**Background**
We sell science kits online to families and schools. Customers ask for a vehicle that needs no batteries. We want a self-assembly toy car that runs on compressed air, pumped in by hand. Most of our returns come from kits that leak, that were built the wrong way round or that arrived cracked.

**Goals**
- A full charge carries the car 50 m over a smooth floor in about 35 s. A push to start is acceptable.
- A ten-year-old can charge it in 80 strokes or fewer, with no more than 40 N at the hand.
- The user can see when it is full. However long a child pumps, the pressure stays at about 3 bar.
- The working of pump and engine can be seen from outside.
- It is built at a table with household hand tools, without liquid glue, soldering or knives.

**Constraints**
- 50,000 kits a year.
- Ready to drive, it fits a storage bay 270 mm long, 180 mm wide and 190 mm high, and weighs 400 g at most.
- It clears door strips 10 mm high.
- It is used indoors, and meets EN 71-1 for ages ten and up.
- The packed kit survives parcel drops from 1 m.
- It sells for about €35, so the packed kit may cost us €8.
- The maker is a toy moulder. It has no stretch-blowing machine, and its staff pack kits but do not assemble them.

# The design

**What a hand can put into a bottle**

The run, the pumping force and the number of strokes pull against each other, so I start with the air. A tank of 0.3 litre would fall short, at an estimated 45 m. I make it 0.3 × 50 / 45 = 0.333 litre, which still fits the storage bay. Filling it to 3 bar takes 0.333 × 3 = 1.0 litre of free air. Eighty strokes must therefore bring in at least 12.5 cm³ each, and more once dead space is counted.

I choose a pump bore of 20.6 mm and a stroke of about 45 mm. That gives 333 mm² × 45 mm = 15 cm³ a stroke, or 67 ideal strokes. At 3 bar the piston pushes back with 100 N, and the cup's drag adds about 7 N. A child can't push 107 N directly, so the pump needs a lever.

**The tank is the pump handle**

A slim pump with its own handle is the alternative. To stay under 40 N its bore must be about 12 mm, and its stroke then exceeds 100 mm. It would fit the length, but it adds a long rod and a handle that do nothing else.

The tank is long, stiff and already on the car, so it becomes the lever. It hinges on a rear post and swings from -12° to 80°. The pump barrel hangs on the tank's holder 41 mm from the hinge, and the pump piston is pinned to a front post. With the hand 140 mm out, a slow stroke takes at most 107 × 41 / 140 = 31 N.

The tank's neck now bends as well as holding air. It is clamped at its bead and cap, and it runs into the shoulder on a 5 mm radius.

**Stretching one charge over 50 metres**

Two pistons of 7 mm bore and 26 mm stroke use 2 × 38.5 × 26 = 2.0 cm³ of tank air per crank turn. A 45 mm wheel rolls 141 mm per turn. With direct drive, 50 m would take 354 turns and 710 cm³, more than twice the tank. The engine must therefore turn slowly and be geared up.

At 7.5:1, 50 m takes 47 turns and 94 cm³. Tank pressure then falls only to about 2.0 bar, before counting the air lost in the hoses. Each piston pushes 11.5 N on a 13 mm throw, which gives 150 N mm at peak and 95 on average. At the tread that is 95 / 7.5 / 22.5 = 0.56 N at full pressure. If rolling drag is 5% of the weight, it takes 0.16 N. The rest has to cover seals and gears, which is why low mass matters.

A single stage with the same 20-tooth pinion needs a 150-tooth gear 106 mm across, more than twice the wheel's diameter. Two stages of module 0.7, 60:24 and 60:20, stay under 44 mm.

**Two cylinders that work their own valves**

One single-acting cylinder pushes for only half of each turn. Two, half a turn apart, push in turn. They rock on trunnions, so they need no separate connecting rod.

The simplest rocking engine opens its ports by sliding on a flat face. That face must be flat and sprung shut, and a moulded one would probably leak. I use a separate spool valve with rubber cups. A 25 mm lever on the cylinder moves the spool 7.8 mm each way as the cylinder rocks 18°.

The crank is built up from discs. A ring round each cylinder carries two crank pins and slides on two rails of the cylinder. The rails stop the ring from rolling, so torque passes from disc to disc even at the dead centres. Both pistons reach dead centre together, so the car needs its starting push.

**Showing the pressure and limiting it**

A cup on a sprung plunger drives a rack and pointer. After 9 mm the cup uncovers a 1 mm vent, so gauge and relief share the same pieces. The spring then pushes 0.37 × (9 + 2.4) = 4.2 N. Over a bore 4.5 mm across at that point this is 2.7 bar, and the oiled cup's drag should bring it to about 3.

**Frames that close from the sides**

Every shaft lies across the car, so the frame is made of upright plates that close over the shafts. A middle frame carries the tank hinge and the crankshaft. Two inner frames hold the pump's pins, and two side frames hold gears and wheels. Each cylinder rocks between an inner frame and a side frame. A grip spaces and aligns the front. All plates open along the shafts in their moulds, so bearings and bosses need no slides, except for one screw hole in the middle frame's back, which holds the hose tee's retainer.

**What price and volume decide**

At 50,000 a year every plastic piece earns its own mould. The €8 limit rules out ball bearings. Steel shafts and acetal journals run directly in ABS, where the highest tooth force is only 150 / 21 = 7.1 N. Twenty of the 26 screws are one size, which also limits mix-ups.

Frames and wheels are ABS, which takes parcel knocks better than polystyrene. The side frames are a clear grade, so the engine shows through them. Meshing gears are of unlike plastics: acetal on PA6, and acetal on ABS. Cylinders, valve bodies and the pump's barrel and head are clear polycarbonate, so the pistons can be seen.

Without stretch blowing, the PET tank is blown from a plain parison. I give it a 1.1 mm wall, where 3 bar causes 0.3 × 27.5 / 1.1 = 7.5 MPa. Blowing leaves thinner spots, so the least wall has to be measured and the tank burst-tested before release. The hexagon shafts are sawn, the layshaft is cold-headed, and the treads and holder pads are die-cut foam.

**Hoses that move**

Seven silicone hoses, 4 mm outside and 2 mm inside, push onto barbed nipples. Three never flex. The two cylinder hoses flex with the engine, and two more flex as the tank swings. The pump's hose keeps a slack loop behind the car, because the rising tank draws hose in.

**Building and repair**

The builder starts in the middle. The pump goes between the inner frames, then come the crankshaft, the tank in its holder, and each engine under its side frame. The pump's hose is laid in before the holder closes over it. Gauge, the other hoses and wheels come last. Cylinders, rods, rings and valves are the same on both sides, so those pieces can't be mixed up, though the two valves are turned opposite ways. To replace a cup in an engine, pull one rear wheel and undo one side frame. The front wheel caps snap in for good.

**Check against the brief**

- 50 m in 35 s: to be tested. From the 45 m of a 0.3 litre tank I estimate 45 × 0.333 / 0.3 = 50 m. That leaves nothing in hand, and floor and oil will change it a lot, so test runs must set the tank's final size and the pump's.
- 80 strokes: to be tested; 67 ideal, about 78 expected with dead space.
- 40 N at the hand: to be tested. Slow strokes take 31 N at most. If a fast one needs 0.6 bar more to drive the air through valve and hose, it takes (120 + 7) × 41 / 140 = 37 N.
- Full shown: to be tested.
- About 3 bar held: missed. A dry cup sticks and vents late. The outlet plug in the tank's cap needs a relief valve of its own, opening just above 3 bar; its seat, its spring and their room beside the nipple have to be worked out, and its flow must be tested.
- Working visible: met. Cylinders, valve bodies and pump barrel are clear. In a straight side view, opaque side frames and solid outer crank discs would hide most of each cylinder, so the side frames are clear ABS and the outer discs have four spokes. On the left, the striped gear still hides up to 9 mm of the piston's 26 mm stroke. The dearer plastic counts toward the €8.
- Household tools: met. Cross-recess screws, snaps, press fits tapped home and self-adhesive foam.
- Leaks and wrong building: open. The piston and pump cups fit their necks either way round, and leak if reversed; a valve can also be turned the wrong way. Necks and valve holders need shapes that allow only the right way, and built kits a leak test.
- Size, tank down: met. About 260 mm long over the hose loop, which is soft (the rigid parts take 246 of the 270 mm), 160 wide, and under 170 high over the tank's hose.
- 400 g: met, about 330 g estimated.
- 10 mm clearance: met, just under 12 mm.
- EN 71-1: missed while a child can break the tank's upper stop; the rest is to be tested.
- Parcel drops: to be tested.
- €8: not costed; pieces, moulds and packing must be priced before release. Plain bearings, the parison-blown tank, shared pieces and assembly by the customer serve it.

The weakest place is the tank's upper stop. It sits only 15 to 19 mm from the hinge, and I expect the post to begin yielding locally at a pull of about 36 N at the tank's tip. A child can pull harder and break it, so the stop must move outward until it bears a ten-year-old's hardest pull there, found by test; post and holder grow, and the neck of the charged tank must bear that pull too. The pump's hose bends to a 9 mm radius near that stop. That is tight, and every stroke repeats it, so it stays open: if the hose kinks or cracks in a pumping test, its nipple or its route must change.

**A vent that sticks, a stop that yields**

The model that follows has neither the relief valve nor the stronger stop, and its neck is not yet proved against a child's hardest pull. All three hold up its release for safety.

design.py (build123d, millimetres) builds the pieces and their assembly, and ends with product, the parts list, where each made piece names the folder of its shop programs. Its other words: bodies: what moves as one, the first standing still; joins: how the copies of a body hold; joints: a tree, each at 0 in the pose drawn; holds_by: the pair that keeps a setting, or hand, or load; stops: copies that meet at the end of a range; loops: pins that close a linkage; couples: gears, screws, belts and cables; rolls: how it runs on the floor; springs: their two ends; cables: drawn only; order: each copy with the way it comes from, and how far; show: about six seconds of the product at work; along: threaded on before the wire is fixed; in_place: wound, tied or threaded where it sits; yearly: how many are made in a year; spec: the ratings, loads, sizes and flows of such a product; lead: screwed in along its way; drives: what moves each axis. Part 1 of 3:

FILE: design.py
"""Air power engine car: a hand-pumped tank drives two rocking cylinders, geared 7.5 : 1 up to the rear axle."""
from functools import cache
from math import acos, atan2, cos, degrees, hypot, pi, radians, sin, sqrt, tan

from build123d import *


def polar(centre, radius, angle):
    return (centre[0] + radius * cos(radians(angle)), centre[1] + radius * sin(radians(angle)))


def bearing(start, end):
    return degrees(atan2(end[1] - start[1], end[0] - start[0]))


def swung(origin, angle, point):
    """A point of a link whose origin and angle are given."""
    return polar(polar(origin, point[0], angle), point[1], angle + 90)


# Points in the side view are (forward from the rear axle, height); widths count from the middle of the car.
DRAFT, SHUT_OFF = 0.6, 3.5  # degrees on walls, and where core and cavity meet in a window
WALL = 1.8
PLAY, CLOSE_PLAY, SHAFT_PLAY = 0.3, 0.2, 0.15  # on the diameter of running fits: in general, in the crank train, and on the steel shafts
LEAD_IN, CUP_STRETCH = 0.3, 0.07  # the chamfer that lets a cup into its bore, and how far a cup is stretched on its neck
LAND = 2  # the straight length of a bore that strips from its pin
GRIP_FIT, TIGHT_FIT = 0.06, 0.1  # interference of press fits: on steel or in long seats, and in short ones

# Tapping screws, ST2.2
SCREW_D, SCREW_HEAD_D, LONG_SCREW, SHORT_SCREW = 2.2, 4.2, 9.5, 6.5
PILOT_D, CLEAR_D, COUNTERBORE_D = 1.7, 2.5, 4.6
SEAT_D, NUT_BOSS_D, SPIGOT_D, SPIGOT_H = 7.2, 5.2, 4.7, 1.5
SEAT_H = SPIGOT_H + WALL  # from the joint face to the screw's head

# Split pins that snap into a stepped hole; their 60 degree backs let go at about 16 N
SNAP_D, SNAP_L, SNAP_BARB, SNAP_SLIT, SNAP_W, SNAP_ROOM = 3, 5.1, 0.22, 0.8, 1.9, 3.8
CAP_BARB = 0.32  # the wheel caps' barbs are deeper, and their square backs don't let go
CATCH_PLAY = 0.25  # room behind a square catch, so that it clicks in: on the wheel caps and the pump's head

# Wheels
WHEEL_R, WHEEL_W, WHEEL_X, WHEELBASE = 22.5, 17.5, 71.25, 149
TREAD_T, RIM_T, RIM_DRAFT, SPOKES = 1.5, 1.4, 0.9, 5
RIM_R = WHEEL_R - TREAD_T
ZIG, ZIG_RUN, ZIG_W, TREAD_GAP = 1.6, 1.2, 1.2, 1.3  # the zigzag ribs between the pads
WEB_IN, WEB_OUT, WEB_R = -4, -2.4, 16
HUB_D, REAR_HUB_FACE, FRONT_HUB_FACE = 10, -1.25, 3.75
HEX_AF, HEX_GRIP, AXLE_L, STUB_D, STUB_END, HEX_FIT = 3, 6, 136, 6.1, 75.3, 0.08
AXLE, FRONT_AXLE = (0, WHEEL_R), (WHEELBASE, WHEEL_R)

# Gears
MODULE, BACKLASH, MESH_GAP = 0.7, 0.08, 0.1  # with both shafts cocked apart, the contact ratio is still 1.2
PINION_Z, SPOKED_Z, SMALL_Z, STRIPED_Z = 20, 60, 24, 60
LAY = polar(AXLE, MODULE * (PINION_Z + SPOKED_Z) / 2 + MESH_GAP, 69)
CRANK = polar(LAY, MODULE * (SMALL_Z + STRIPED_Z) / 2 + MESH_GAP, -6)
SPOKED_X, SPOKED_W, SMALL_X, SMALL_W, FLANGE_D, FLANGE_T = 55.5, 4, 39, 5.5, 24, 1.6
SPOKED_RIM, SPOKE_T, STRIPED_FACE, DISC_BACK = 17.3, 2.9, 2.5, 6.2
GATE_WELL, GATE_WELL_DEPTH = (-5, 0), 0.4
LAYSHAFT_D, LAYSHAFT_L, LAYSHAFT_X, LAYSHAFT_TIP = 2.5, 25, 39.8, 0.25
GEAR_PIN_D, GEAR_PIN_L, GEAR_PIN_X, TIMING_STUB_D = 3, 18, 39.5, 4

# Engine
ENGINE_X, THROW, CRANK_ANGLE = 28, 13, 65
PIVOT = (77.5, 28.5)
DISC_R, INNER_DISC_X, OUTER_DISC_X, DISC_W, CRANKSHAFT_L = 16, 17.3, 38.7, 4.3, 31
CRANK_PIN_D, CRANK_PIN_L, MAIN_BEARING_D = 4, 6, 6  # the pins' sockets, and the bore in which the inner discs' hubs run
INNER_SOCKET_L = 5.2  # the inner discs' sockets end where they still pass the lowered pump barrel
BORE, BORE_END, CYLINDER_L, CYLINDER_WALL = 7, 2.4, 47, 1.2
TRUNNION_D, TRUNNION_SHOULDER, TRUNNION_END, CYLINDER_NIPPLE = 4.4, 7.8, 13, -9
LEVER, LEVER_ANGLE, LEVER_PIN_D = 25, -103, 2.5
ROD_TIP, ROD_HEAD, ROD_BACK, PRONG, RING_FACE, PRONG_PILOT = -25.5, 19, 24.5, 9.3, 3, 9  # from the crank pin
PISTON_CUP_L, PISTON_NECK_D, RING_D, RING_BORE, RING_SEAT = 3, 3.2, 18.8, 11.2, 1.5
# Each ring slides on two rails of its cylinder and can't roll, so it carries the torque from disc to disc through the dead centres, and rocks the cylinder without loading the cup
GUIDE_W, GUIDE_R, GUIDE_START, SHOE_L, SHOE_W = 1.2, 7.3, 12, 10.5, 4.4

# Barbed nipples for silicone hose 4 x 2: the nose enters the bore, and the hose closes behind the barb
HOSE_D, HOSE_BORE, PORT_D, NIPPLE_D, NIPPLE_L = 4, 2, 1.1, 3.6, 5
NOSE_D, NOSE_L, BARB_D, BARB_AT, SHANK_D = 1.9, 1.6, 3.7, 1.9, 3.15

# Valves; lengths count along the spool from the middle of the lever's swing
VALVE_ANGLE = bearing(PIVOT, CRANK) + LEVER_ANGLE + 90
VALVE_FOOT = polar(PIVOT, LEVER + 1.5, VALVE_ANGLE - 90)
VALVE_D, VALVE_BORE, VALVE_START, VALVE_END = 6.7, 4, 16.6, 69
SUPPLY_PORT, WORK_PORT, PORT_ROLL, VALVE_NIPPLE = 40, 53, 120, 8.4
SLEEVE_AT, SLEEVE_D, SLEEVE_TOP, SLEEVE_FOOT, SLEEVE_PIN_D, SLEEVE_LUG = 22, 10.2, 5, -4, 3, 7.6
KEY_R, KEY_W = 3.95, 1.2  # bayonet of the valve body in its holder
STEM_D, STEM_FLATS, SMALL_NECK_D, SMALL_COLLAR_D, SMALL_CUP_L, SMALL_BASE = 3, 1.3, 1.7, 2.2, 2.4, 1
SMALL_LIP_D, SMALL_SKIRT, SMALL_LIP_T = 4.7, 0.85, 0.5  # a light lip; all cups, rails and pins run in the kit's silicone oil, at a friction of 0.1
MIDDLE_LIP, SPOOL_WAIST, LOWER_LIP, UPPER_LIP = 29.5, 39, WORK_PORT - 2, WORK_PORT + 2
TOWER_PIN = swung(VALVE_FOOT, VALVE_ANGLE, (SLEEVE_AT, 0))
TOWER_SCREW = swung(VALVE_FOOT, VALVE_ANGLE, (SLEEVE_AT, SLEEVE_LUG))

# Tank holder; its points are (along the tank, up) from the hinge
HINGE, TANK_ANGLE, TANK_DOWN, TANK_UP = (-15.5, 88.5), 8, -12, 80
EYE_R, EYE_X, JOURNAL_D, JOURNAL_X, HINGE_X = 10, 5, 11, 13.5, 19.3
TANK_AXIS, COLLAR_R, COLLAR_REAR, COLLAR_FRONT = 39.5, 20.5, 4, 44
BOX_X, BLOCK_X, FLAT_X, FLAT_END, BOX_REAR, BOX_TOP = 13.5, 16, 18, 20, 1, 29.2
PUMP_EYE, LUG_R, BUSH_D = (40, -8), 6, 7.4
TOP_SCREWS, TOP_BOSS_X = [(16.5, 61.7), (37, 61.7)], 9.6
MIDDLE_SCREWS = [(17.5, 19.3), (37.5, 19.3)]
COLLAR_SCREW, LINER_AT, LINER_W, LINER_T, LINER_ARC = (8.8, 51), 23.6, 8, 4, 80
CAP_RIB, CAP_RIB_R = 21.4, 15.5  # with the ribs at the neck's bead it takes the pumping moment, which keeps it off the gasket
FLOOR_END, FLOOR_SLOPE, FLOOR_T = 21.5, 0.1, 3.8  # the floor meets both stops
CAM_R, CAM_RIM, THROAT_R, STOP_REACH, STOP_ANGLE, STOP_BACK, STOP_X = 15, 3, 1.8, 19, -30, -3.7, 11.4  # the top stop: a tooth as wide as the holder's room, on a sector of the post; the pump's hose passes over it

# Tank: 0.333 litre, with the 28 mm neck of pressure bottles, PCO 1810 (27.4 x 3.2); lengths count from the hinge
TANK_MOUTH, TANK_TIP, TANK_R, TANK_REAR_R, TANK_WALL, GATE_MARK_R, GATE_PIP_R = 19.6, 204, 28, 27.6, 1.1, 7, 2.5
NECK_D, NECK_PITCH, NECK_R, THREAD_START, BEAD, BEAD_R = 27.4, 3.2, 12.4, 22, (35, 37), 15.8
NECK_END, KNUCKLE_R, KNUCKLE_ANGLE = 38.5, 5, 55  # the tank is the pump's lever, so inside the holder's collar its neck curves into the shoulder
THREAD_OVERLAP = 0.65  # the cap's thread is as deep as warm PP strips off its core, and its bore centres the neck
CAP_TOP, CAP_END, CAP_T, GASKET_T, GASKET_R, GASKET_BORE, OUTLET_D, OUTLET_END, OUTLET_TIP = 15.2, 32.4, 1.6, 1.5, 12.5, 19, 14, 2, -4

# Pump; the barrel's lengths count from its trunnions, the piston's from its pins
PUMP_PIVOT, PUMP_PIN_D, PUMP_PIN_END, PUMP_PIN_CORE, HEAD_PIN_D = (100, 49), 6.4, 10.2, (3.4, 1), 4.5  # 53 N on each pin of the piston give 9 MPa at most
BARREL_R, PUMP_BORE, BARREL_SHOULDER, BARREL_FLOOR, BARREL_MOUTH = 12.2, 20.6, 7.5, 9.3, 74
PUMP_TIP, PUMP_CUP_L, PUMP_NECK_D = 71, 4.5, 14
CHECK_X, CHECK_BORE, CHECK_DEPTH, CHECK_PLUG, HEAD_TOP = 4.3, 5.5, 7.8, 2.4, -2  # check valves
HEAD_NIPPLE, ARM_CATCH = HEAD_TOP - NIPPLE_L, 1.7  # so near the trunnions, the nipple leaves its hose a bend of R12 at the bottom stop and R9 at the top one
CHECK_SEAT, CHECK_L, SEAT_PORT_D, ARM_W, ARM_IN, ARM_OUT = 1.3, 2.85, 1.4, 5, 9, 10.2
CHECK_END = BARREL_SHOULDER - CHECK_DEPTH
PORT_WELL_D, PORT_WELL_DEPTH = 2, 0.7  # a well in each socket's floor keeps the open poppet's gate stub out of the port
O_RING_BORE, O_RING_CORD, SEAT_LIP_D, SEAT_LIP_H = 3, 1.5, 3.2, 1.2  # O-ring 3 x 1.5, squeezed 23% between lip and socket: it is the seat, and seals the joint

# Gauge; its points are (rearward, up) from the middle of the dial
DIAL, DIAL_R, DIAL_RIM, DIAL_FACE, DIAL_FLOOR = (-3, 41), 19.5, 24.5, 35, 19.5
GAUGE_Y, GAUGE_X, GAUGE_MOUTH, GAUGE_CROSS, GAUGE_LIP, GAUGE_TRAVEL = 4.4, 23, 11, 26.2, 24, 10
VENT_D, VENT_OPENS = 1, 9  # the lip reaches the relief vent after this travel, with the pointer amid the full zone
GAUGE_MODULE, POINTER_Z, POINTER_ANGLE, RACK_FRONT, RACK_BACK, RACK_UPPER, RACK_TOP = 0.5, 12, -52, -6.4, -6.2, 6.8, 27
RACK_BOTTOM, RACK_END, RACK_FOOT, RACK_STOP = DIAL_RIM + 0.2, 13.4, (-4.6, -4.6), RACK_FRONT - GAUGE_TRAVEL
PLUNGER_EYE, GAUGE_PEG = (7.3, GAUGE_Y + 0.3), (14.5, GAUGE_Y)
PINION_FOOT, POINTER_HUB_D = RACK_BOTTOM + 0.6, 4.4  # the pointer's teeth stand on a hub, so that the plunger's eye passes under them
# The spring pushes on the plunger's axis, round its nose: 0.37 N/mm, 0.9 N at rest and 4.25 N at the vent
SPRING_SEAT, SPRING_NOSE_D, SPRING_D, SPRING_WIRE, SPRING_COILS, SPRING_PRELOAD = 5, 2, 3, 0.35, 22, 2.4  # oiled, the pointer starts at 0.8 bar; the vent opens at 3 and shuts at 2.5
SPRING_L = SPRING_SEAT - RACK_STOP
GAUGE_D, BLADE_X, ARM_BACK, SCALE_TICKS = 4.2, 30, 13, (205, 150, 115)  # the ticks bound the working zone and the full one
BRACKET_SCREWS, RACK_PIN_D, GAUGE_END = [(-12, -1), (-12, -10)], 1.8, 35.5
DIAL_LUGS = [polar((0, 0), 20.5, 45 + 90 * k) for k in range(4)]

# Frames
POST_X, TUBE_SEAM, SPINE_X, GRIP_X = 7.5, 18, 8, 22
SIDE_IN, RAIL_X, ARM_X, BAR_X, CRANK_BOSS_X, CRANK_BOSS_R = 45.5, 54, 57, 60.5, 60.8, 9.5
REAR_SCREW, BEAM_SCREW, TIE_SCREW = (-6.3, WHEEL_R), (106, 31.5), (77, 15.8)
TONGUE_SCREWS, TONGUE_X, SPINE_SCREWS = [(56, 34), (66.5, 25.5)], 3, [(85.5, 21), (93, 28.5), (102, 22.5)]
POST_FOOT, POST_ANGLE, TEE_AT, TEE_D, RETAINER_BOSS = (-8.5, 50), 115, -3, 6, 9.2
TEE_ARM, TEE_STEM, RETAINER_PILOT, HOSE_HOOK, HOSE_HOOK_X, HOOK_ANGLE = 10, 11.5, 8.2, (12, 56.5), 16.5, 25
OUTER_TOWER, INNER_TOWER, TOWER_T = ((44, SIDE_IN), (66, 38)), ((38.5, SPINE_X - WALL), (66, 21)), 2.6  # (height, width) of the parting face
TUBE_TOP = 32
REAR_TUBE = [(-11.5, WHEEL_R, 2), (-6, TUBE_TOP, 2.5), (-0.8, TUBE_TOP, 2.5), (4.6, 23, 2.5), (4.6, 13, 2.5), (-6, 13, 2.5)]
BAR = [(WHEELBASE + y, WHEEL_R + z, 7) for y, z in ((-11, 0), (-7, -8.6), (7, -8.6), (11, 0), (7, 8.6), (-7, 8.6))]
BEAM_FRONT, BEAM_REAR, BEAM_TOP, BEAM_BOTTOM, BLEND_R = 112, 102.3, 37.5, 21, 3.5


# ---- Drafted features. Mouldings are drawn with z along the pull of their mould.

def outline(points, z=0, inset=0):
    """The sketch through corners (x, y) or (x, y, radius) at height z, set in by inset."""
    corners = [Vector(p[0], p[1], z) for p in points]
    hand = 1 if sum(a.cross(b).Z for a, b in zip(corners, corners[1:] + corners[:1])) > 0 else -1
    bends = []
    for k, point in enumerate(points):
        come, go = (corners[k] - corners[k - 1]).normalized(), (corners[(k + 1) % len(points)] - corners[k]).normalized()
        turn = atan2(come.cross(go).Z, come.dot(go))
        corner = corners[k] + Vector(0, 0, hand).cross(come + go) * (inset / (1 + come.dot(go)))
        radius = max(point[2] - inset * (1 if turn * hand > 0 else -1), 0.2) if len(point) > 2 else 0
        run = radius * tan(abs(turn) / 2)
        crown = corner + (go - come).normalized() * (radius / cos(turn / 2) - radius) if radius else corner
        bends.append((corner - come * run, crown, corner + go * run, radius))
    edges = []
    for (start, crown, end, radius), following in zip(bends, bends[1:] + bends[:1]):
        edges += [Edge.make_three_point_arc(start, crown, end)] if radius else []
        edges.append(Edge.make_line(end, following[0]))
    return Face(Wire(edges))


def rectangle(x0, y0, x1, y1, radius=0):
    return [(x, y, radius) if radius else (x, y) for x, y in ((x0, y0), (x1, y0), (x1, y1), (x0, y1))]


def strip(start, end, width):
    across = bearing(start, end) + 90
    return [polar(point, side * width / 2, across) for point, side in ((start, -1), (end, -1), (end, 1), (start, 1))]


def taper(length, draft=DRAFT):
    return abs(length) * tan(radians(draft))


def pad(points, z0, z1, inset=0, draft=DRAFT, edge=0, mode=Mode.ADD):
    """A prism that narrows from z0 to z1; edge rounds its far rim."""
    solid = Solid.make_loft([outline(points, z, inset + taper(z - z0, draft)).outer_wire() for z in (z0, z1)], ruled=True)
    if edge:
        solid = solid.fillet(edge, solid.edges().group_by(Axis.Z)[-1 if z1 > z0 else 0])
    if mode != Mode.PRIVATE:
        add(solid, mode=mode)
    return solid


def pocket(points, z0, z1, **how):
    pad(points, z0, z1, mode=Mode.SUBTRACT, **how)


def turned(profile, at=(0, 0, 0), way=(0, 0, 1), mode=Mode.ADD):
    """A body of revolution from its half section (radius, length)."""
    with BuildPart(mode=Mode.PRIVATE) as body:
        revolve(Plane.XZ * outline(profile), Axis.Z)
    solid = Plane(at, z_dir=way).location * body.part.solid()
    if mode != Mode.PRIVATE:
        add(solid, mode=mode)
    return solid


def boss(at, d, z0, z1, draft=DRAFT, lead=0, mode=Mode.ADD):
    """A round boss, d across at z0, that narrows to z1; lead chamfers its end."""
    tip, back = d / 2 - taper(z1 - z0, draft), lead if z1 > z0 else -lead
    end = [(tip, z1 - back), (tip - lead, z1)] if lead else [(tip, z1)]
    return turned([(0, z0), (d / 2, z0), *end, (0, z1)], (at[0], at[1], 0), mode=mode)


def hole(at, d, z0, z1, draft=0, lead=0):
    """A cored hole, d across at its mouth z0; lead chamfers the mouth."""
    mouth = [(d / 2 + lead, z0), (d / 2, z0 + (lead if z1 > z0 else -lead))] if lead else [(d / 2, z0)]
    turned([(0, z0), *mouth, (d / 2 - taper(z1 - z0, draft), z1), (0, z1)], (at[0], at[1], 0), mode=Mode.SUBTRACT)


def short_bearing(at, d, z0, z1):
    """For a steel shaft: it narrows toward z1, where the smaller gear sits."""
    hole(at, d + SHAFT_PLAY + 1.3 * taper(z1 - z0), z0, z1, DRAFT, lead=LEAD_IN)
    hole(at, d, z1, z1 + (0.5 if z0 > z1 else -0.5), lead=LEAD_IN)


def long_bearing(at, d, z0, z1):
    """For a steel shaft, from its mouth z0 outward: a straight land at each end, and draft only between them."""
    first, last = z0 + LEAD_IN + LAND, z1 - LAND
    wide, narrow = ((d + SHAFT_PLAY + side * taper(last - first)) / 2 for side in (1, -1))
    turned([(0, z0), (wide + LEAD_IN, z0), (wide, z0 + LEAD_IN), (wide, first), (narrow, last), (narrow, z1), (0, z1)], (*at, 0), mode=Mode.SUBTRACT)


def rod(at, way, d, start, end, mode=Mode.ADD):
    return turned([(0, start), (d / 2, start), (d / 2, end), (0, end)], at, way, mode)


def barb(grow=0):
    """Half section (radius, length back from the tip) of a nipple, from its nose to its shoulder."""
    return [(d / 2 + grow, back) for d, back in ((NOSE_D, 0), (BARB_D, NOSE_L), (BARB_D, BARB_AT), (SHANK_D, BARB_AT + 0.1), (SHANK_D, NIPPLE_L))]


def nipple(at, way, start, end):
    ahead = 1 if end > start else -1
    turned([(0, end), *((r, end - ahead * back) for r, back in barb()), (NIPPLE_D / 2, end - ahead * (NIPPLE_L + 0.05)), (NIPPLE_D / 2, start), (0, start)], at, way)


def arc(centre, radius, start, end, steps=3):
    """Corners whose radii blend into an arc between these two angles."""
    half = (end - start) / steps / 2
    return [polar(centre, radius, start), *((*polar(centre, radius / cos(radians(half)), start + (2 * k + 1) * half), radius * 0.9) for k in range(steps)), polar(centre, radius, end)]


def blend(corner, ways, roots=(0.5, 0.5)):
    """Section of the blend in an inside corner: its legs run these ways, and its roots reach this far into the walls."""
    reach = BLEND_R + 0.1
    shape = [(-roots[0], -roots[1]), (reach, -roots[1]), (reach, 0), (0, 0, BLEND_R), (0, reach), (-roots[0], reach)]
    return [(corner[0] + ways[0] * p[0], corner[1] + ways[1] * p[1], *p[2:]) for p in shape]


def across(section, y0, y1, mode=Mode.ADD):
    """A prism along y with the section (z, x): seen from above, (width, forward)."""
    face = Plane((0, y0, 0), x_dir=(0, 0, 1), z_dir=(0, 1, 0)) * outline(section)
    return extrude(face, y1 - y0, dir=(0, 1, 0), mode=mode)


def leaning(section, x0, x1, mode=Mode.ADD):
    """A prism along x with the section (y, z)."""
    return extrude(Plane.YZ.offset(x0) * outline(section), x1 - x0, dir=(1, 0, 0), mode=mode)


def screw_seat(at, joint, outside):
    """Socket, clear hole and counterbore in the piece that lies between the joint and the outside."""
    hole(at, SPIGOT_D + 0.25, joint, joint + SPIGOT_H + 0.1, 1.5)
    hole(at, CLEAR_D, joint, joint + SEAT_H)
    hole(at, COUNTERBORE_D + 2 * taper(outside - joint - SEAT_H), outside, joint + SEAT_H, DRAFT)


def screw_spigot(at, joint, way):
    """Spigot and pilot hole on the boss that takes the screw; way points to the other piece."""
    boss(at, SPIGOT_D, joint, joint + way * SPIGOT_H, draft=1.5, lead=0.3)
    hole(at, PILOT_D + 0.12, joint + way * SPIGOT_H, joint - way * 7, 0.8)


def split_pin(at, root, angle=0, hook=SNAP_BARB, back=60, play=0):
    """It points to -z, with its two barbs toward this angle and away from it."""
    r, catch = SNAP_D / 2, root - SNAP_L - play
    tip = catch - 1.5
    with BuildPart(mode=Mode.PRIVATE) as pin:
        turned([(0, root), (r, root), (r, catch), (r + hook, catch - hook * tan(radians(90 - back))), (r + hook, catch - 0.45), (r - 0.1, tip), (0, tip)], (*at, 0))
        pad(strip(polar(at, -SNAP_D, angle), polar(at, SNAP_D, angle), SNAP_W), root, tip, mode=Mode.INTERSECT)
        pocket(strip(polar(at, -SNAP_D, angle + 90), polar(at, SNAP_D, angle + 90), SNAP_SLIT), tip, root)
    add(pin.part)


def snap_socket(at, mouth, back):
    step = mouth - SNAP_L
    hole(at, SNAP_D + 0.15, mouth, step, DRAFT, lead=0.2)
    hole(at, SNAP_ROOM + 2 * taper(step - back), back, step, DRAFT)


def hex_socket(z0, z1):
    """Press fit for hexagon bar of 3 mm across flats: a drafted entry, then a straight grip at the floor z1."""
    corner = (HEX_AF - HEX_FIT) / 2 / cos(pi / 6)
    corners, entry = [polar((0, 0), corner, 60 * k) for k in range(6)], z1 - HEX_GRIP
    pocket(corners, entry, z1, draft=0)
    pocket(corners, z0, entry, inset=-taper(entry - z0))
    turned([(0, z0), (corner + 0.3, z0), (corner - 0.5, z0 + 0.8), (0, z0 + 0.8)], mode=Mode.SUBTRACT)


def teeth(count, z, module=MODULE, inset=0):
    """The sketch of an involute spur gear, 20 degrees, with a tooth on x."""
    pitch = module * count / 2
    base, root, tip = pitch * cos(radians(20)), pitch - 1.25 * module - inset, pitch + module - inset
    involute = lambda r: tan(acos(min(base / r, 1))) - acos(min(base / r, 1))
    half = lambda r: degrees((pi * module / 2 - BACKLASH - 2.2 * inset) / 2 / pitch + involute(pitch) - involute(r))
    spot = lambda r, angle: Vector(*polar((0, 0), r, angle), z)
    foot, edges = max(base, root), []
    for k in range(count):
        mid = 360 * k / count
        flanks = [[spot(r, mid + side * half(r)) for r in (foot, (foot + tip) / 2, tip)] for side in (-1, 1)]
        edges += [Edge.make_line(spot(root, mid - half(root)), flanks[0][0])] if base > root else []
        edges += [Edge.make_three_point_arc(*flanks[0]), Edge.make_line(flanks[0][2], flanks[1][2]), Edge.make_three_point_arc(*flanks[1][::-1])]
        edges += [Edge.make_line(flanks[1][0], spot(root, mid + half(root)))] if base > root else []
        edges.append(Edge.make_line(spot(root, mid + half(root)), spot(root, mid + 360 / count - half(root))))
    return Face(Wire(edges))


def slant(tower, height):
    (h0, x0), (h1, x1) = tower
    return x0 + (x1 - x0) * (height - h0) / (h1 - h0)


def tower_plate(points, tower, thick):
    """A valve tower: its outline cut from a leaning plate that lies on one side of the parting face."""
    (foot, _), (top, _) = tower
    section = [(foot - 8, slant(tower, foot)), (foot, slant(tower, foot)), (top + 4, slant(tower, top + 4))]
    with BuildPart(mode=Mode.PRIVATE) as plate:
        leaning(section + [(h, x + thick) for h, x in section[::-1]], 50, 100)
        pad(points, 0, 50, draft=0, mode=Mode.INTERSECT)
    add(plate.part)


def on_post(along, out=0):
    """A point up the sloping back of the rear post, and out from it."""
    return swung(POST_FOOT, POST_ANGLE, (along, out))


def holder_floor(along, lift=0):
    return (along, -EYE_R - FLOOR_SLOPE * along + lift)


# ---- Frames: x forward, y up, z across the car

def make_middle_frame():
    slope = lambda along, lift=0: swung(HINGE, TANK_DOWN, holder_floor(along, lift))  # the holder's floor stops on this slope
    post = [on_post(33.5), on_post(-17.5), (-2.5, 30), (0, 14.5), (4, 14), (35, 30, 8), (49.5, 25.5), (49.5, 44), (43, 51, 4), (30, 51, 8), (15, 56, 4), (*slope(27), 1.5), slope(3)]
    windows = [[(-12.6, 66.2), (7.7, 65.5), (7, 68.6), (-11, 72.8, 2), (-15.3, 72, 1.5)],
               [(-12.4, 64.4), (-6.2, 50.6), (13.4, 55), (8.7, 63.8)],
               [(-3, 49.4), (-1, 44.5), (-2.6, 41.8), (6, 24.2), (6.4, 17.4), (26, 27.5), (26, 50.4), (14.5, 53.4)],
               [(27.8, 28.4), (35, 31.8, 6), (47.7, 28), (47.7, 43.2), (43, 48.2), (27.8, 49.2)]]
    face, foot, inside = TANK_UP + STOP_ANGLE, -44, CAM_R - CAM_RIM  # the raised tank stops on the tooth, whose load runs down the sector's rim into the post
    raised = lambda along: swung(HINGE, TANK_UP, (along, STOP_BACK))
    tooth = [*arc(HINGE, CAM_R, face - 50, face - 4), (*polar(HINGE, CAM_R, face), 0.6), polar(HINGE, STOP_REACH, face), (*raised(STOP_REACH - 0.2), 1.5), (*raised(EYE_R + 0.2), 0.6), *arc(HINGE, inside, face - 8, face - 50)]
    rim = [slope(6.5, -2), slope(14.6, -2), slope(14.6, -0.05), (*slope(10.5, -0.05), THROAT_R), *arc(HINGE, CAM_R - 0.05, foot, face - 45), *arc(HINGE, inside + 0.05, face - 45, foot - 30)]
    sector = [HINGE, *arc(HINGE, CAM_R - 1, foot - 36, face + 9, 4)]  # it ends short of the lowered holder's rear wall, as does its last rib
    peg = slope(14.5, -2.8)
    neck = [on_post(32.5, -0.3), slope(6, -1.2), polar(HINGE, EYE_R - 0.8, -75), polar(HINGE, EYE_R - 0.8, -135)]
    tongue = [(47.8, 28.7), (68, 17.95, 4), (74, 23, 3), (72, 31, 3), (65, 37.1, 4), (47.8, 41.95)]
    with BuildPart() as half:
        pad(post, 0, POST_X)
        for window, web in zip(windows, (2.2, 1, 1, 1)):
            pocket(window, POST_X, web)
        boss(HINGE, 2 * EYE_R, 0, EYE_X, draft=1.2)
        pad(sector, 0, 1.9)
        pad(tooth, 0, STOP_X)
        pad(rim, 0, POST_X - 0.2)
        pad(neck, 0, EYE_X + 0.1)
        hole(HINGE, 2 * (EYE_R - 1.6), POST_X, 2, DRAFT)
        for reach, angle in ((EYE_R + 2.6, -104), (EYE_R + 3.4, -87), (EYE_R + 4.8, -68)):  # they core out the neck
            hole(polar(HINGE, reach, angle), 2.4, POST_X, 1.5, DRAFT)
        for angle, end in ((-125, EYE_R - 1), (-40, CAM_R - 1), (face - 45, CAM_R - 1), (face + 3, CAM_R - 1)):  # ribs lead the stop's moment through the eye
            pad(strip(polar(HINGE, 4.5, angle), polar(HINGE, end, angle), 2.4), 1, EYE_X - 0.2)
        boss(HINGE, JOURNAL_D + taper(JOURNAL_X), 0.5, JOURNAL_X, lead=0.4)
        hole(HINGE, 8.1, JOURNAL_X, 0, DRAFT)
        boss(peg, 4.7, 0.5, BOX_X - WALL - 0.3, draft=0.9)
        hole(peg, 2, BOX_X, 6, 1)
        boss(CRANK, 10, 0, POST_X)
        hole(CRANK, MAIN_BEARING_D, POST_X, 0, DRAFT, lead=0.3)
        pad(REAR_TUBE, 0, TUBE_SEAM)
        leaning(blend((TUBE_TOP - 0.3, POST_X - 0.1), (1, 1), (3, 0.5)), -0.9, 0.9)
        pocket(REAR_TUBE, TUBE_SEAM, 1, inset=1.5)
        pad([(-10.3, WHEEL_R), (-8.4, 19.6), (-3.6, 19.6, 2), (-3.6, 25.4, 2), (-8.4, 25.4)], 0.5, TUBE_SEAM)
        screw_spigot(REAR_SCREW, TUBE_SEAM, 1)
        hole(REAR_SCREW, PILOT_D - 0.14, TUBE_SEAM - 7, 2, 0.8)
        hole(AXLE, 4.6, 0, 1)
        pad(tongue, 0, SPINE_X - WALL - 0.3)  # flanged tongue between the inner frames
        pocket(tongue, SPINE_X - WALL, 1.4, inset=1.6)
        for screw in TONGUE_SCREWS:
            boss(screw, SEAT_D + 2.2, 0, TONGUE_X, draft=1)
            hole(screw, SPIGOT_D + 0.3, TONGUE_X, 0, 1)
        hook = lambda x, y: swung(HOSE_HOOK, HOOK_ANGLE, (x, y))
        pad([hook(-1.2, -4.3), hook(1.2, -4.3), hook(1.2, 4.3), hook(-1.2, 4.3)], 0, HOSE_HOOK_X + 4)
        pocket([hook(-2, -2.3), hook(2, -2.3), hook(2, 2.3), hook(-2, 2.3)], HOSE_HOOK_X + 4, HOSE_HOOK_X - 2.4)
    with BuildPart() as frame:
        add(half.part)
        mirror(about=Plane.XY)
        screw, way = (*on_post(TEE_AT + RETAINER_BOSS), 0), (*polar((0, 0), 1, POST_ANGLE + 90), 0)
        pad(strip(on_post(TEE_AT + RETAINER_BOSS, -1), on_post(TEE_AT + RETAINER_BOSS, -9.2), 4.4), -2.2, 2.2, draft=0)
        rod(screw, way, PILOT_D, -RETAINER_PILOT, 1, Mode.SUBTRACT)
    return frame.part


@cache
def inner_frame_body():
    skin = SPINE_X - WALL
    post = [(BEAM_FRONT, 39, 6), (117.5, 60, 5), (104, 62, 4)]
    spine = [(50, 25.4), (69, 15, 6), (77, 11.5, 5), (BEAM_FRONT, 16.5, 3), *post, (93, 50, 6.5), (93.6, 36.8, 5), (86, 36.5), (66, 39), (50, 43.5)]
    room = [(48, 28.3), (69.8, 16.7, 4), (77.2, 13.4, 3), (110.2, 18, 1.2), (110.2, 39.3, 7), (115.2, 58.5, 3), (106, 59.9), (104, 64), (88, 52), (90, 44), (95.4, 44), (95.8, 34.6, 7), (86, 34.3), (65.7, 37.2), (48, 42.2)]
    rim = [(BEAM_FRONT, BEAM_TOP - 1), *post, (96.8, 54.15), (98.1, 53), (104.6, 60.2, 3), (115.3, 58.6, 3.4), (BEAM_FRONT - 1.7, 39.2, 7), (BEAM_FRONT - 1.7, BEAM_TOP - 1)]
    beam = [(BEAM_REAR, BEAM_TOP), (BEAM_FRONT - 0.1, BEAM_TOP, 1.5), (BEAM_FRONT - 0.1, BEAM_BOTTOM), (BEAM_FRONT - 2.1, BEAM_BOTTOM), (BEAM_FRONT - 2.1, BEAM_TOP - 2), (BEAM_REAR, BEAM_TOP - 2)]
    sleeve = ENGINE_X - SLEEVE_D / 2 - 0.1
    with BuildPart() as frame:
        pad(spine, skin, 0)
        pocket(room, 0, skin)
        pad(spine, skin, SPINE_X, edge=1)
        pad(rim, skin + 0.3, SPINE_X + 1, inset=0.15)
        for k in range(3):
            pad(strip((102.6 + 1.1 * k, 43 + 2.6 * k), (111.8 + 0.7 * k, 42.5 + 2.6 * k), 1.2), SPINE_X - 0.2, SPINE_X + 0.7)
        boss(PUMP_PIVOT, 11, skin, PUMP_PIN_END, lead=0.8)
        hole(PUMP_PIVOT, PUMP_PIN_D + CLOSE_PLAY + 0.08, PUMP_PIN_END, skin, DRAFT)  # narrowest at the pin's root
        hole(PUMP_PIVOT, PUMP_PIN_D + CLOSE_PLAY - 0.1, skin, skin + 0.6, lead=0.45)
        pad(beam, skin + 0.5, ENGINE_X)
        leaning(blend((BEAM_TOP - 0.1, SPINE_X - 0.05), (1, 1)), BEAM_REAR + 0.3, BEAM_FRONT - 1.3)
        pad(rectangle(BEAM_FRONT - 2, 18.5, BEAM_FRONT - 0.4, BEAM_BOTTOM + 0.5), SPINE_X - 1.2, 17)
        for wall in ((BEAM_SCREW[0], BEAM_TOP - 1), (BEAM_FRONT - 1, BEAM_SCREW[1])):
            pad(strip(BEAM_SCREW, wall, 2), skin + 0.5, ENGINE_X)
        for screw, d in ((BEAM_SCREW, NUT_BOSS_D + 0.5), (TIE_SCREW, SEAT_D + 0.1)):
            boss(screw, d, skin, ENGINE_X)
            screw_spigot(screw, ENGINE_X, 1)
            hole(screw, 2.6, skin, ENGINE_X - 8.5, DRAFT)
        boss(PIVOT, 7.8, skin, ENGINE_X - TRUNNION_SHOULDER - 0.2)
        pad(strip(polar(TIE_SCREW, 2, 90), PIVOT, 1.6), skin + 0.5, 17)
        hole(PIVOT, TRUNNION_D + CLOSE_PLAY + 0.1, ENGINE_X - TRUNNION_SHOULDER - 0.2, skin, DRAFT, lead=0.3)
        tower_plate([(67, 37.3), (86, 35), (85, 52, 6), (78, 65, 2), (70, 57, 2)], INNER_TOWER, TOWER_T)
        for end in (sleeve, 14):
            boss(TOWER_PIN, 5.8, slant(INNER_TOWER, TOWER_PIN[1]) + 0.5, end)
        hole(TOWER_PIN, SLEEVE_PIN_D + PLAY, sleeve, 14, DRAFT, lead=0.3)
    return frame.part


def inner_frame(left):
    with BuildPart() as frame:
        add(inner_frame_body())
        for screw, joint in [*((s, -TONGUE_X) for s in TONGUE_SCREWS), *((s, 0) for s in SPINE_SCREWS)]:
            boss(screw, SEAT_D + 0.1, SPINE_X - WALL + 0.5, -joint, draft=1)
            if not left:
                if joint:
                    boss(screw, SPIGOT_D, TONGUE_X, joint + 0.1, lead=0.3)
                    hole(screw, PILOT_D + 0.06, joint, SPINE_X - 1.5, DRAFT)
                else:
                    screw_spigot(screw, 0, -1)
            elif joint:
                hole(screw, CLEAR_D, TONGUE_X, SPINE_X)
                hole(screw, COUNTERBORE_D + 0.1, SPINE_X, TONGUE_X + WALL, DRAFT)
            else:
                screw_seat(screw, 0, SPINE_X)
        if left:
            mirror(about=Plane.XY, mode=Mode.REPLACE)
    return frame.part


def make_left_inner_frame():
    return inner_frame(left=True)


def make_right_inner_frame():
    return inner_frame(left=False)


@cache
def side_frame_body():
    arm = [(146, 31), (83.3, 43.5, 1), (72, 28.6), (66, 22, 1), (69.5, 15.2, 1), (84, 14.6, 1), (88.7, 20.6), (146, 14.2)]
    hexagon = [(72.8, 27.6), (67.4, 21.8), (70.2, 16.4), (83.4, 15.8), (87.4, 20.9), (84.6, 27.6)]
    panel = [(BEAM_FRONT, 36.5), (83.7, 42.2), (73.6, 28.8), (85.4, 28.8), (88.6, 21.8), (BEAM_FRONT - 2, 19.4)]
    rail_panel = [(77.6, 38), (50.3, 44.3), (48.8, 39.7), (72.2, 30.8)]
    rail = [(80, 38.7), (46, 46.6), (22, 49, 8), (13, 56, 5), (3.5, 52.5, 5), (-1.2, 31.5), (-2, 30), (2, 13.6), (5, 13.4), (36, 31.5, 5), (68, 21), (76, 26)]
    rail_room = [(73, 33), (76.5, 37.6), (46, 44.7), (21.5, 47.2), (12.5, 52.5), (6, 50.5), (1.3, 32), (6.4, 23.5), (6.4, 16.4), (36, 33.4, 6), (65, 23.9)]
    arm_room = [(92, 39.9), (84, 41.5), (73.5, 27.6), (68.2, 21.8), (70.6, 17), (83.2, 16.5), (87.9, 22.5), (92, 22.1)]
    deep_room = [(140.8, 30.1), (84.1, 41.3), (78.1, 33.2), (83.5, 33.2), (89.8, 22.5), (140.2, 16.8), (138.1, 22.5)]
    beam = [(BEAM_REAR, BEAM_TOP), (BEAM_FRONT, BEAM_TOP, 1.5), (BEAM_FRONT, BEAM_BOTTOM), (BEAM_FRONT - 2, BEAM_BOTTOM), (BEAM_FRONT - 2, 27.7), (BEAM_REAR, 27.7, 3.7)]
    skin, sleeve = ARM_X - 0.6 - WALL, ENGINE_X + SLEEVE_D / 2
    with BuildPart() as frame:
        pad(arm, SIDE_IN, ARM_X)
        pad(rail, SIDE_IN, RAIL_X)
        with BuildPart(mode=Mode.PRIVATE) as flare:
            across([(ARM_X - 1, 124.5), (ARM_X, 124.5), (BAR_X - 0.4, 139), (BAR_X - 0.4, 150), (ARM_X - 1, 150)], 0, 50)
            pad(arm, SIDE_IN, BAR_X, mode=Mode.INTERSECT)
        add(flare.part)
        pad(BAR, SIDE_IN, BAR_X)
        pad(REAR_TUBE, SIDE_IN, RAIL_X)
        boss(CRANK, 2 * CRANK_BOSS_R, SIDE_IN, CRANK_BOSS_X, draft=1, lead=0.6)
        pocket(panel, ARM_X, ARM_X - 0.6, draft=0)
        pocket(hexagon, ARM_X, RAIL_X - 0.2)
        boss(BEAM_SCREW, SEAT_D, ARM_X - 0.8, ARM_X)
        pocket(rail_panel, RAIL_X, RAIL_X - 0.6, draft=0)
        for k in range(3):
            pocket(strip((69.5 - 2.3 * k, 29.6 - 2.5 * k), (47.5 - 3 * k, 37.9 - 2.5 * k), 1.2), RAIL_X, RAIL_X - 0.6, draft=0)
        hole(CRANK, 13.4, CRANK_BOSS_X, CRANK_BOSS_X - 0.6)
        pocket(rail_room, SIDE_IN, RAIL_X - 2.2)
        pocket(arm_room, SIDE_IN, RAIL_X - 2.1)
        with BuildPart(mode=Mode.PRIVATE) as channel:
            pad(deep_room, SIDE_IN, BAR_X)
            across([(SIDE_IN, 70), (skin, 70), (skin, 124.5), (BAR_X - 2.4, 139), (BAR_X - 2.4, 150), (SIDE_IN, 150)], 0, 50, Mode.INTERSECT)
        add(channel.part, mode=Mode.SUBTRACT)
        hole(CRANK, 2 * CRANK_BOSS_R - 3.6, SIDE_IN, RAIL_X - 1.2, 1.5)
        hole(polar(CRANK, 0.9, 0), 2 * CRANK_BOSS_R - 6.2, SIDE_IN, CRANK_BOSS_X - 2.4, 1.5)
        for rib in (((126, 34), (124, 17.6)), ((93, 40.6), (97, 20.6)), ((BEAM_FRONT - 1, 22), (BEAM_FRONT - 1, 19))):
            pad(strip(*rib, 1.4), skin + 0.9, SIDE_IN + 0.5)
        for rib in (((25, 48), (25, 26.2)), ((56, 43.2), (52, 27.3))):
            pad(strip(*rib, 1.3), RAIL_X - 1.9, SIDE_IN + 0.5)
        pad(BAR, SIDE_IN, GRIP_X)
        pocket(BAR, GRIP_X, BAR_X - 2, inset=1.7)
        boss(FRONT_AXLE, STUB_D, BAR_X, STUB_END, lead=0.25)
        snap_socket(FRONT_AXLE, STUB_END, BAR_X - 2)
        pad(REAR_TUBE, SIDE_IN, TUBE_SEAM)
        leaning(blend((TUBE_TOP - 0.3, SIDE_IN + 0.05), (1, -1), (3, 0.5)), -0.2, 1.2)
        pocket(REAR_TUBE, TUBE_SEAM, RAIL_X - 2, inset=1.6)
        boss(REAR_SCREW, SEAT_D + 0.7, RAIL_X - 1.5, TUBE_SEAM)
        pad([(-4, 19.4), (3.4, 19.4), (3.4, 23), (1.6, 25.8), (-4, 25.8)], RAIL_X - 1.5, SIDE_IN)
        short_bearing(AXLE, HEX_AF / cos(pi / 6), SIDE_IN, RAIL_X)
        screw_seat(REAR_SCREW, TUBE_SEAM, RAIL_X)
        pad(beam, skin + 0.3, ENGINE_X, inset=-0.1)
        pad(rectangle(BEAM_REAR - BLEND_R - 0.4, BEAM_TOP - 1.9, BEAM_REAR + 0.5, BEAM_TOP + 1.3), skin + 0.3, SIDE_IN)
        for x, way in ((BEAM_FRONT - 0.1, 1), (BEAM_REAR + 0.1, -1)):
            across(blend((SIDE_IN + 0.05, x), (-1, way)), BEAM_TOP - 1.7, BEAM_TOP - 0.5)
        screw_seat(BEAM_SCREW, ENGINE_X, ARM_X)
        for end in (ENGINE_X, ARM_X):
            boss(TIE_SCREW, SEAT_D + 0.4, SIDE_IN, end)
        screw_seat(TIE_SCREW, ENGINE_X, ARM_X)
        for end in (SIDE_IN, ARM_X):
            boss(PIVOT, 7.6, RAIL_X - 1.2, end)
        boss(PIVOT, 7.2, SIDE_IN, ENGINE_X + TRUNNION_SHOULDER + 0.2, draft=1)
        for end in (ENGINE_X + TRUNNION_SHOULDER + 0.2, ARM_X):
            hole(PIVOT, TRUNNION_D + CLOSE_PLAY + 0.1, end, SIDE_IN, DRAFT, lead=0.3)
        tower_plate([(66, 40.3), (78, 38), (83, 41.6), (90, 40.4), (87.5, 57.5, 4), (77.5, 65, 2), (70, 57)], OUTER_TOWER, -TOWER_T)
        for at, d, inner in ((TOWER_PIN, 5.8, sleeve + 0.1), (TOWER_SCREW, SEAT_D - 0.2, sleeve)):
            for end in (inner, 43.5):
                boss(at, d, slant(OUTER_TOWER, at[1]) - 0.5, end)
        hole(TOWER_PIN, SLEEVE_PIN_D + PLAY, sleeve + 0.1, 42, DRAFT, lead=0.3)
        hole(TOWER_SCREW, CLEAR_D, sleeve, 43.5)
        hole(TOWER_SCREW, COUNTERBORE_D + 0.15, 44, sleeve + WALL, DRAFT)
    return frame.part


def side_frame(left):
    with BuildPart() as frame:
        add(side_frame_body())
        boss(CRANK, 7.3, CRANK_BOSS_X - 2, SIDE_IN, draft=1.2)
        if left:
            long_bearing(CRANK, GEAR_PIN_D, SIDE_IN, GEAR_PIN_X + GEAR_PIN_L + 0.6)
            hole(CRANK, 2, CRANK_BOSS_X, GEAR_PIN_X + GEAR_PIN_L, 3)  # too small for the pin to walk out
            boss(LAY, 6.6, RAIL_X - 1.5, SIDE_IN)
            short_bearing(LAY, LAYSHAFT_D, RAIL_X, SIDE_IN)
            hole(LAY, MODULE * (SPOKED_Z + 2) + 1.2, CRANK_BOSS_X, SPOKED_X - 0.8, DRAFT)  # room for the spoked gear
            mirror(about=Plane.XY, mode=Mode.REPLACE)
        else:
            hole(CRANK, TIMING_STUB_D, SIDE_IN, CRANK_BOSS_X - 2.4, DRAFT, lead=0.3)
    return frame.part


def make_left_side_frame():
    return side_frame(left=True)


def make_right_side_frame():
    return side_frame(left=False)


def make_grip():
    with BuildPart() as grip:
        pad(BAR, 0, GRIP_X, inset=-0.1)
        pad(BAR, GRIP_X, GRIP_X + 7, inset=1.8, edge=0.5)
        pocket(BAR, GRIP_X + 7, 0.9, inset=3.1)
        mirror(about=Plane.XY)
    return grip.part


# ---- Wheels: z outward from the middle of the tread

def zigzag(shift, spread=0):
    """One flank of a zigzag rib, as (round the rim, across the tread); spread is its draft."""
    lean, edge = shift * (hypot(ZIG, ZIG_RUN) - ZIG_RUN) / ZIG, WHEEL_W / 2
    slim = spread if shift < 0 else -spread
    return [(ZIG + shift + slim, -edge), (ZIG + shift, -ZIG_RUN + lean), (-ZIG + shift, ZIG_RUN + lean), (-ZIG + shift + slim, edge)]

@cache
def wheel_body():
    edge, slim = WHEEL_W / 2, taper(WHEEL_W / 2, RIM_DRAFT)
    inner = RIM_R - RIM_T - slim
    with BuildPart(mode=Mode.PRIVATE) as rib:
        leaning(zigzag(-ZIG_W / 2, slim) + zigzag(ZIG_W / 2, slim)[::-1], RIM_R - 0.6, WHEEL_R)
        turned([(0, -edge), (WHEEL_R - 0.2 - slim, -edge), (WHEEL_R - 0.2, 0), (WHEEL_R - 0.2 - slim, edge), (0, edge)], mode=Mode.INTERSECT)
    with BuildPart(mode=Mode.PRIVATE) as spoke:
        for side in (-1, 1):
            pad(strip((3, 2.2 * side), (inner + 0.3, 2.2 * side), 1.3), WEB_OUT - 0.2, edge)
        across([(WEB_OUT + 0.2, 0), (WEB_OUT + 0.2, 2.5), (1.8, 13.8, 12), (edge - 1.5, RIM_R), (edge + 1, RIM_R), (edge + 1, 0)], -4, 4, Mode.SUBTRACT)
        pad(strip((3, 0), (WEB_R + 1, 0), 5.9), WEB_IN, WEB_OUT, draft=0)
    with BuildPart(mode=Mode.PRIVATE) as wheel:
        turned([(RIM_R, 0), (RIM_R - slim, edge), (inner + 1.3 * slim, edge), (inner, WEB_OUT), (WEB_R, WEB_OUT), (WEB_R, WEB_IN), (inner, WEB_IN), (inner + slim, -edge), (RIM_R - slim, -edge)])
        boss((0, 0), HUB_D, WEB_IN, REAR_HUB_FACE)
        with PolarLocations(0, SPOKES):
            add(rib.part)
        with PolarLocations(0, SPOKES, start_angle=180 / SPOKES):
            add(spoke.part)
    return wheel.part


def make_front_wheel():
    inner = BAR_X + 0.3 - WHEEL_X
    with BuildPart() as wheel:
        add(wheel_body())
        boss((0, 0), HUB_D - 0.2, REAR_HUB_FACE, FRONT_HUB_FACE)
        boss((0, 0), HUB_D, WEB_IN, inner)
        hole((0, 0), STUB_D + PLAY, inner, FRONT_HUB_FACE, DRAFT, lead=0.3)
    return wheel.part


def driven_wheel(geared):
    inner, floor = RAIL_X + 0.4 - WHEEL_X, AXLE_L / 2 - WHEEL_X
    with BuildPart() as wheel:
        add(wheel_body())
        hole((0, 0), HUB_D - 2, REAR_HUB_FACE, REAR_HUB_FACE - 0.3)
        if geared:
            loft([teeth(PINION_Z, WEB_IN + 0.4), teeth(PINION_Z, inner + 0.9, inset=taper(inner - WEB_IN, 0.55))], ruled=True)
        else:
            boss((0, 0), HUB_D + 0.8, WEB_IN + 0.4, inner + 0.9, lead=0.4)
        boss((0, 0), 7, inner + 1, inner)
        hex_socket(inner, floor)
    return wheel.part


def make_geared_wheel():
    return driven_wheel(geared=True)


def make_rear_wheel():
    return driven_wheel(geared=False)


def make_wheel_cap():
    with BuildPart() as cap:
        turned([(0, 0), (HUB_D / 2, 0), (HUB_D / 2, 2.3, 0.8), (3.6, 2.3), (3.6, 2), (0, 2)])
        split_pin((0, 0), 0, hook=CAP_BARB, back=90, play=CATCH_PLAY)
    return cap.part


def make_tread_pad():
    with BuildPart() as tread:
        turned(rectangle(RIM_R, -WHEEL_W / 2, WHEEL_R, WHEEL_W / 2))
        for angle, side in ((0, 1), (360 / SPOKES, -1)):
            flank = zigzag(side * TREAD_GAP / 2)
            with Locations(Rot(0, 0, angle)):
                add(leaning(flank + [(side * 40, WHEEL_W / 2), (side * 40, -WHEEL_W / 2)], -WHEEL_R, WHEEL_R + 1, Mode.PRIVATE), mode=Mode.INTERSECT)
    return tread.part


def hex_shaft(length):
    with BuildPart() as shaft:
        with BuildSketch():
            RegularPolygon(HEX_AF / 2, 6, major_radius=False)
        extrude(amount=length / 2, both=True)
    return shaft.part


def make_rear_axle():
    return hex_shaft(AXLE_L)


def make_crankshaft():
    return hex_shaft(CRANKSHAFT_L)


def make_layshaft():
    with BuildPart() as shaft:
        Cylinder(LAYSHAFT_D / 2, LAYSHAFT_L, align=(Align.CENTER, Align.CENTER, Align.MIN))
        chamfer(shaft.edges().filter_by(GeomType.CIRCLE), LAYSHAFT_TIP)
    return shaft.part


# ---- Gears and crank: z outward

def make_spoked_gear():
    rim = SPOKED_RIM
    star = [p for k in range(3) for p in (swung((0, 0), 120 * k, (rim + 1, -1.5)), swung((0, 0), 120 * k, (rim + 1, 1.5)), (*polar((0, 0), 3.4, 120 * k + 60), 9))]
    with BuildPart() as gear:
        extrude(teeth(SPOKED_Z, 0), SPOKED_W, dir=(0, 0, 1))
        hole((0, 0), 2 * rim, 0, SPOKED_W, 1)
        hole((0, 0), 2 * rim + 0.6, SPOKED_W, SPOKE_T + 0.05, 1)
        pad(star, SPOKE_T, 0, draft=1)
        boss((0, 0), 6, 0, RAIL_X + 0.3 - SPOKED_X)
        boss((0, 0), 5, SPOKE_T - 0.5, 11, lead=0.4)
        hole((0, 0), LAYSHAFT_D - GRIP_FIT, RAIL_X + 0.3 - SPOKED_X, LAYSHAFT_X + LAYSHAFT_L - SPOKED_X, lead=0.3)
    return gear.part


def make_small_gear():
    with BuildPart() as gear:
        boss((0, 0), FLANGE_D, 0, FLANGE_T)
        extrude(teeth(SMALL_Z, FLANGE_T), SMALL_W - FLANGE_T, dir=(0, 0, 1))
        hole((0, 0), 11.4, 0, SMALL_W - 1.6, DRAFT)
        for end in (0, SIDE_IN - 0.3 - SMALL_X):
            boss((0, 0), 6, SMALL_W - 1, end)
        hole((0, 0), LAYSHAFT_D - GRIP_FIT, SIDE_IN - 0.3 - SMALL_X, 0, lead=0.3)
    return gear.part


def crank_web(back, hub_d):
    """A crank disc, hollow toward the crank ring at z = 0, with the socket of the crank pin on x."""
    way = 1 if back > 0 else -1
    hole((0, 0), 2 * DISC_R - 3, 0, back - way * 1.6, DRAFT)
    boss((0, 0), hub_d, back - way, 0)
    pad([(2, -0.7), (THROW - 5.2, -0.7), (THROW - 3.2, -3.4, 2), (DISC_R - 1.2, -3.4), (DISC_R - 1.2, 3.4), (THROW - 3.2, 3.4, 2), (THROW - 5.2, 0.7), (2, 0.7)], back - way, 0)
    hole((THROW, 0), CRANK_PIN_D, 0, way * (DISC_BACK + 1), lead=0.3)


def disc_windows(back):
    """They leave an outer disc four spokes, between which the cylinder shows. The wide ones hold the crank pin and, opposite, the gate's well or the timing mark."""
    front = [(4.4, 2), (12.9, 4.9), (10.6, 8.8), (6.5, 12.2), (1.5, 13.7), (1.5, 4.6)]
    rear = [(-3.9, 2.7), (-1.5, 4.6), (-1.5, 13.7), (-7, 11.9), (-11.3, 7.9), (-13.5, 2.7)]
    for side in (-1, 1):
        for window in (front, rear):
            pocket([(x, side * y, 0.6) for x, y in window], back - 2, back + 0.5)


def make_crank_disc():
    shoulder, end = POST_X + 0.2 - INNER_DISC_X, 0.3 - INNER_DISC_X
    with BuildPart() as disc:
        boss((0, 0), 2 * DISC_R, -DISC_W, 0)
        boss((THROW, 0), 2 * (DISC_R - THROW) - 0.05, -DISC_W, -INNER_SOCKET_L)
        crank_web(-DISC_W, 7.4)
        boss((0, 0), 7.4, -DISC_W, shoulder)
        boss((0, 0), MAIN_BEARING_D - CLOSE_PLAY, shoulder, end, lead=0.2)  # the journal has the same draft as its bore
        hex_socket(end, CRANKSHAFT_L / 2 - INNER_DISC_X)
    return disc.part


def make_striped_gear():
    back = DISC_BACK
    with BuildPart() as gear:
        extrude(teeth(STRIPED_Z, STRIPED_FACE), back - STRIPED_FACE, dir=(0, 0, 1))
        boss((0, 0), 2 * DISC_R, STRIPED_FACE, 0)
        crank_web(back - 0.3, 7)
        turned(rectangle(14.8, back - 0.3, 18.4, back + 1), mode=Mode.SUBTRACT)  # seat of the striped label, round the windows
        disc_windows(back)
        boss((0, 0), 6.4, back, back + 0.3)
        hole((0, 0), GEAR_PIN_D - GRIP_FIT, back + 0.3, GEAR_PIN_X - OUTER_DISC_X, lead=0.3)
        hole(GATE_WELL, 2.6, back, back - GATE_WELL_DEPTH, 5)  # keeps the gate's stub off the frame
    return gear.part


def make_timing_disc():
    back = DISC_BACK
    with BuildPart() as disc:
        boss((0, 0), 2 * DISC_R, back, 0)
        crank_web(back, 6)
        disc_windows(back)
        hole((0, 0), 2.6, 0, back - 1, DRAFT)
        boss((0, 0), 6.4, back, back + 0.3)
        boss((0, 0), TIMING_STUB_D - CLOSE_PLAY, back + 0.3, back + 13, lead=0.3)
        pad([(-14.8, 0), (-11, -2.2), (-11, 2.2)], back, back + 0.3, draft=0)  # timing mark
    return disc.part


# ---- Engine: x along the cylinder or the valve

X, Y = (1, 0, 0), (0, 1, 0)
ORIGIN = (0, 0, 0)


def mouth(r, at, way=1):
    return [(r, at - way * 2 * LEAD_IN), (r + LEAD_IN, at), (0, at)]


# Half sections (radius, length) of the bores; each widens a little toward its mouth
CYLINDER_MOUTH = BORE / 2 + taper(CYLINDER_L - BORE_END, 0.55)
CYLINDER_ROOM = [(0, BORE_END), (BORE / 2, BORE_END), *mouth(CYLINDER_MOUTH, CYLINDER_L)]
VALVE_ROOMS = [[(0, SUPPLY_PORT - 1), (VALVE_BORE / 2, SUPPLY_PORT - 1), *mouth(VALVE_BORE / 2 + taper(end - SUPPLY_PORT + 1, 0.55), end, way)] for end, way in ((VALVE_START, -1), (VALVE_END, 1))]
BARREL_ROOM = [(0, BARREL_FLOOR), (PUMP_BORE / 2, BARREL_FLOOR), *mouth(PUMP_BORE / 2 + taper(BARREL_MOUTH - BARREL_FLOOR, 0.52), BARREL_MOUTH)]
HEAD_ROOM = [(0, CHECK_END), (10.65, CHECK_END), (10.75, BARREL_SHOULDER), (0, BARREL_SHOULDER)]
PISTON_ROOM = [(0, PUMP_TIP - PUMP_CUP_L - 1.3), (5, PUMP_TIP - PUMP_CUP_L - 1.3), (5.2, PUMP_TIP), (0, PUMP_TIP)]
GAUGE_ROOM = [(0, GAUGE_CROSS + 2.6), (PORT_D / 2, GAUGE_CROSS + 2.6), (GAUGE_D / 2, GAUGE_CROSS + 1.6), *mouth(GAUGE_D / 2 + taper(GAUGE_CROSS + 1.6 - GAUGE_MOUTH), GAUGE_MOUTH, -1)]


def make_cylinder():
    tip = polar((0, 0), LEVER, LEVER_ANGLE)
    arm = [swung((0, 0), LEVER_ANGLE, p) for p in ((2, -3), (LEVER, -2.2), (LEVER, 2.2), (12, 3.4), (2, 8))]
    half = GUIDE_W / 2 + taper(GUIDE_R - BORE / 2)
    rail = [(x, side * y) for side in (-1, 1) for x, y in ((GUIDE_START, half), (CYLINDER_L - 0.6, half), (CYLINDER_L - 0.05, half - 0.2))[::-side]]
    with BuildPart() as cylinder:
        turned([(0, -3.2), (2.4, -3.2), (BORE / 2 + CYLINDER_WALL, 0.5), (CYLINDER_MOUTH + CYLINDER_WALL, CYLINDER_L), (0, CYLINDER_L)], way=X)
        nipple(ORIGIN, X, -3, CYLINDER_NIPPLE)
        for way in (-1, 1):
            pad(arm, 0, 2 * way)
            pad(rail, BORE / 2 * way, GUIDE_R * way)
            boss(tip, 4.6, 0, 2 * way)
            boss(tip, LEVER_PIN_D, 0, 4.3 * way, lead=0.3)
            boss((0, 0), 6.2, 0, TRUNNION_SHOULDER * way)
            boss((0, 0), TRUNNION_D + 0.1, TRUNNION_SHOULDER * way, TRUNNION_END * way, lead=0.25)
            hole((0, 0), 2, TRUNNION_END * way, 2.4 * way, DRAFT)
        turned(CYLINDER_ROOM, way=X, mode=Mode.SUBTRACT)
        rod(ORIGIN, X, PORT_D, CYLINDER_NIPPLE, BORE_END, Mode.SUBTRACT)
    return cylinder.part
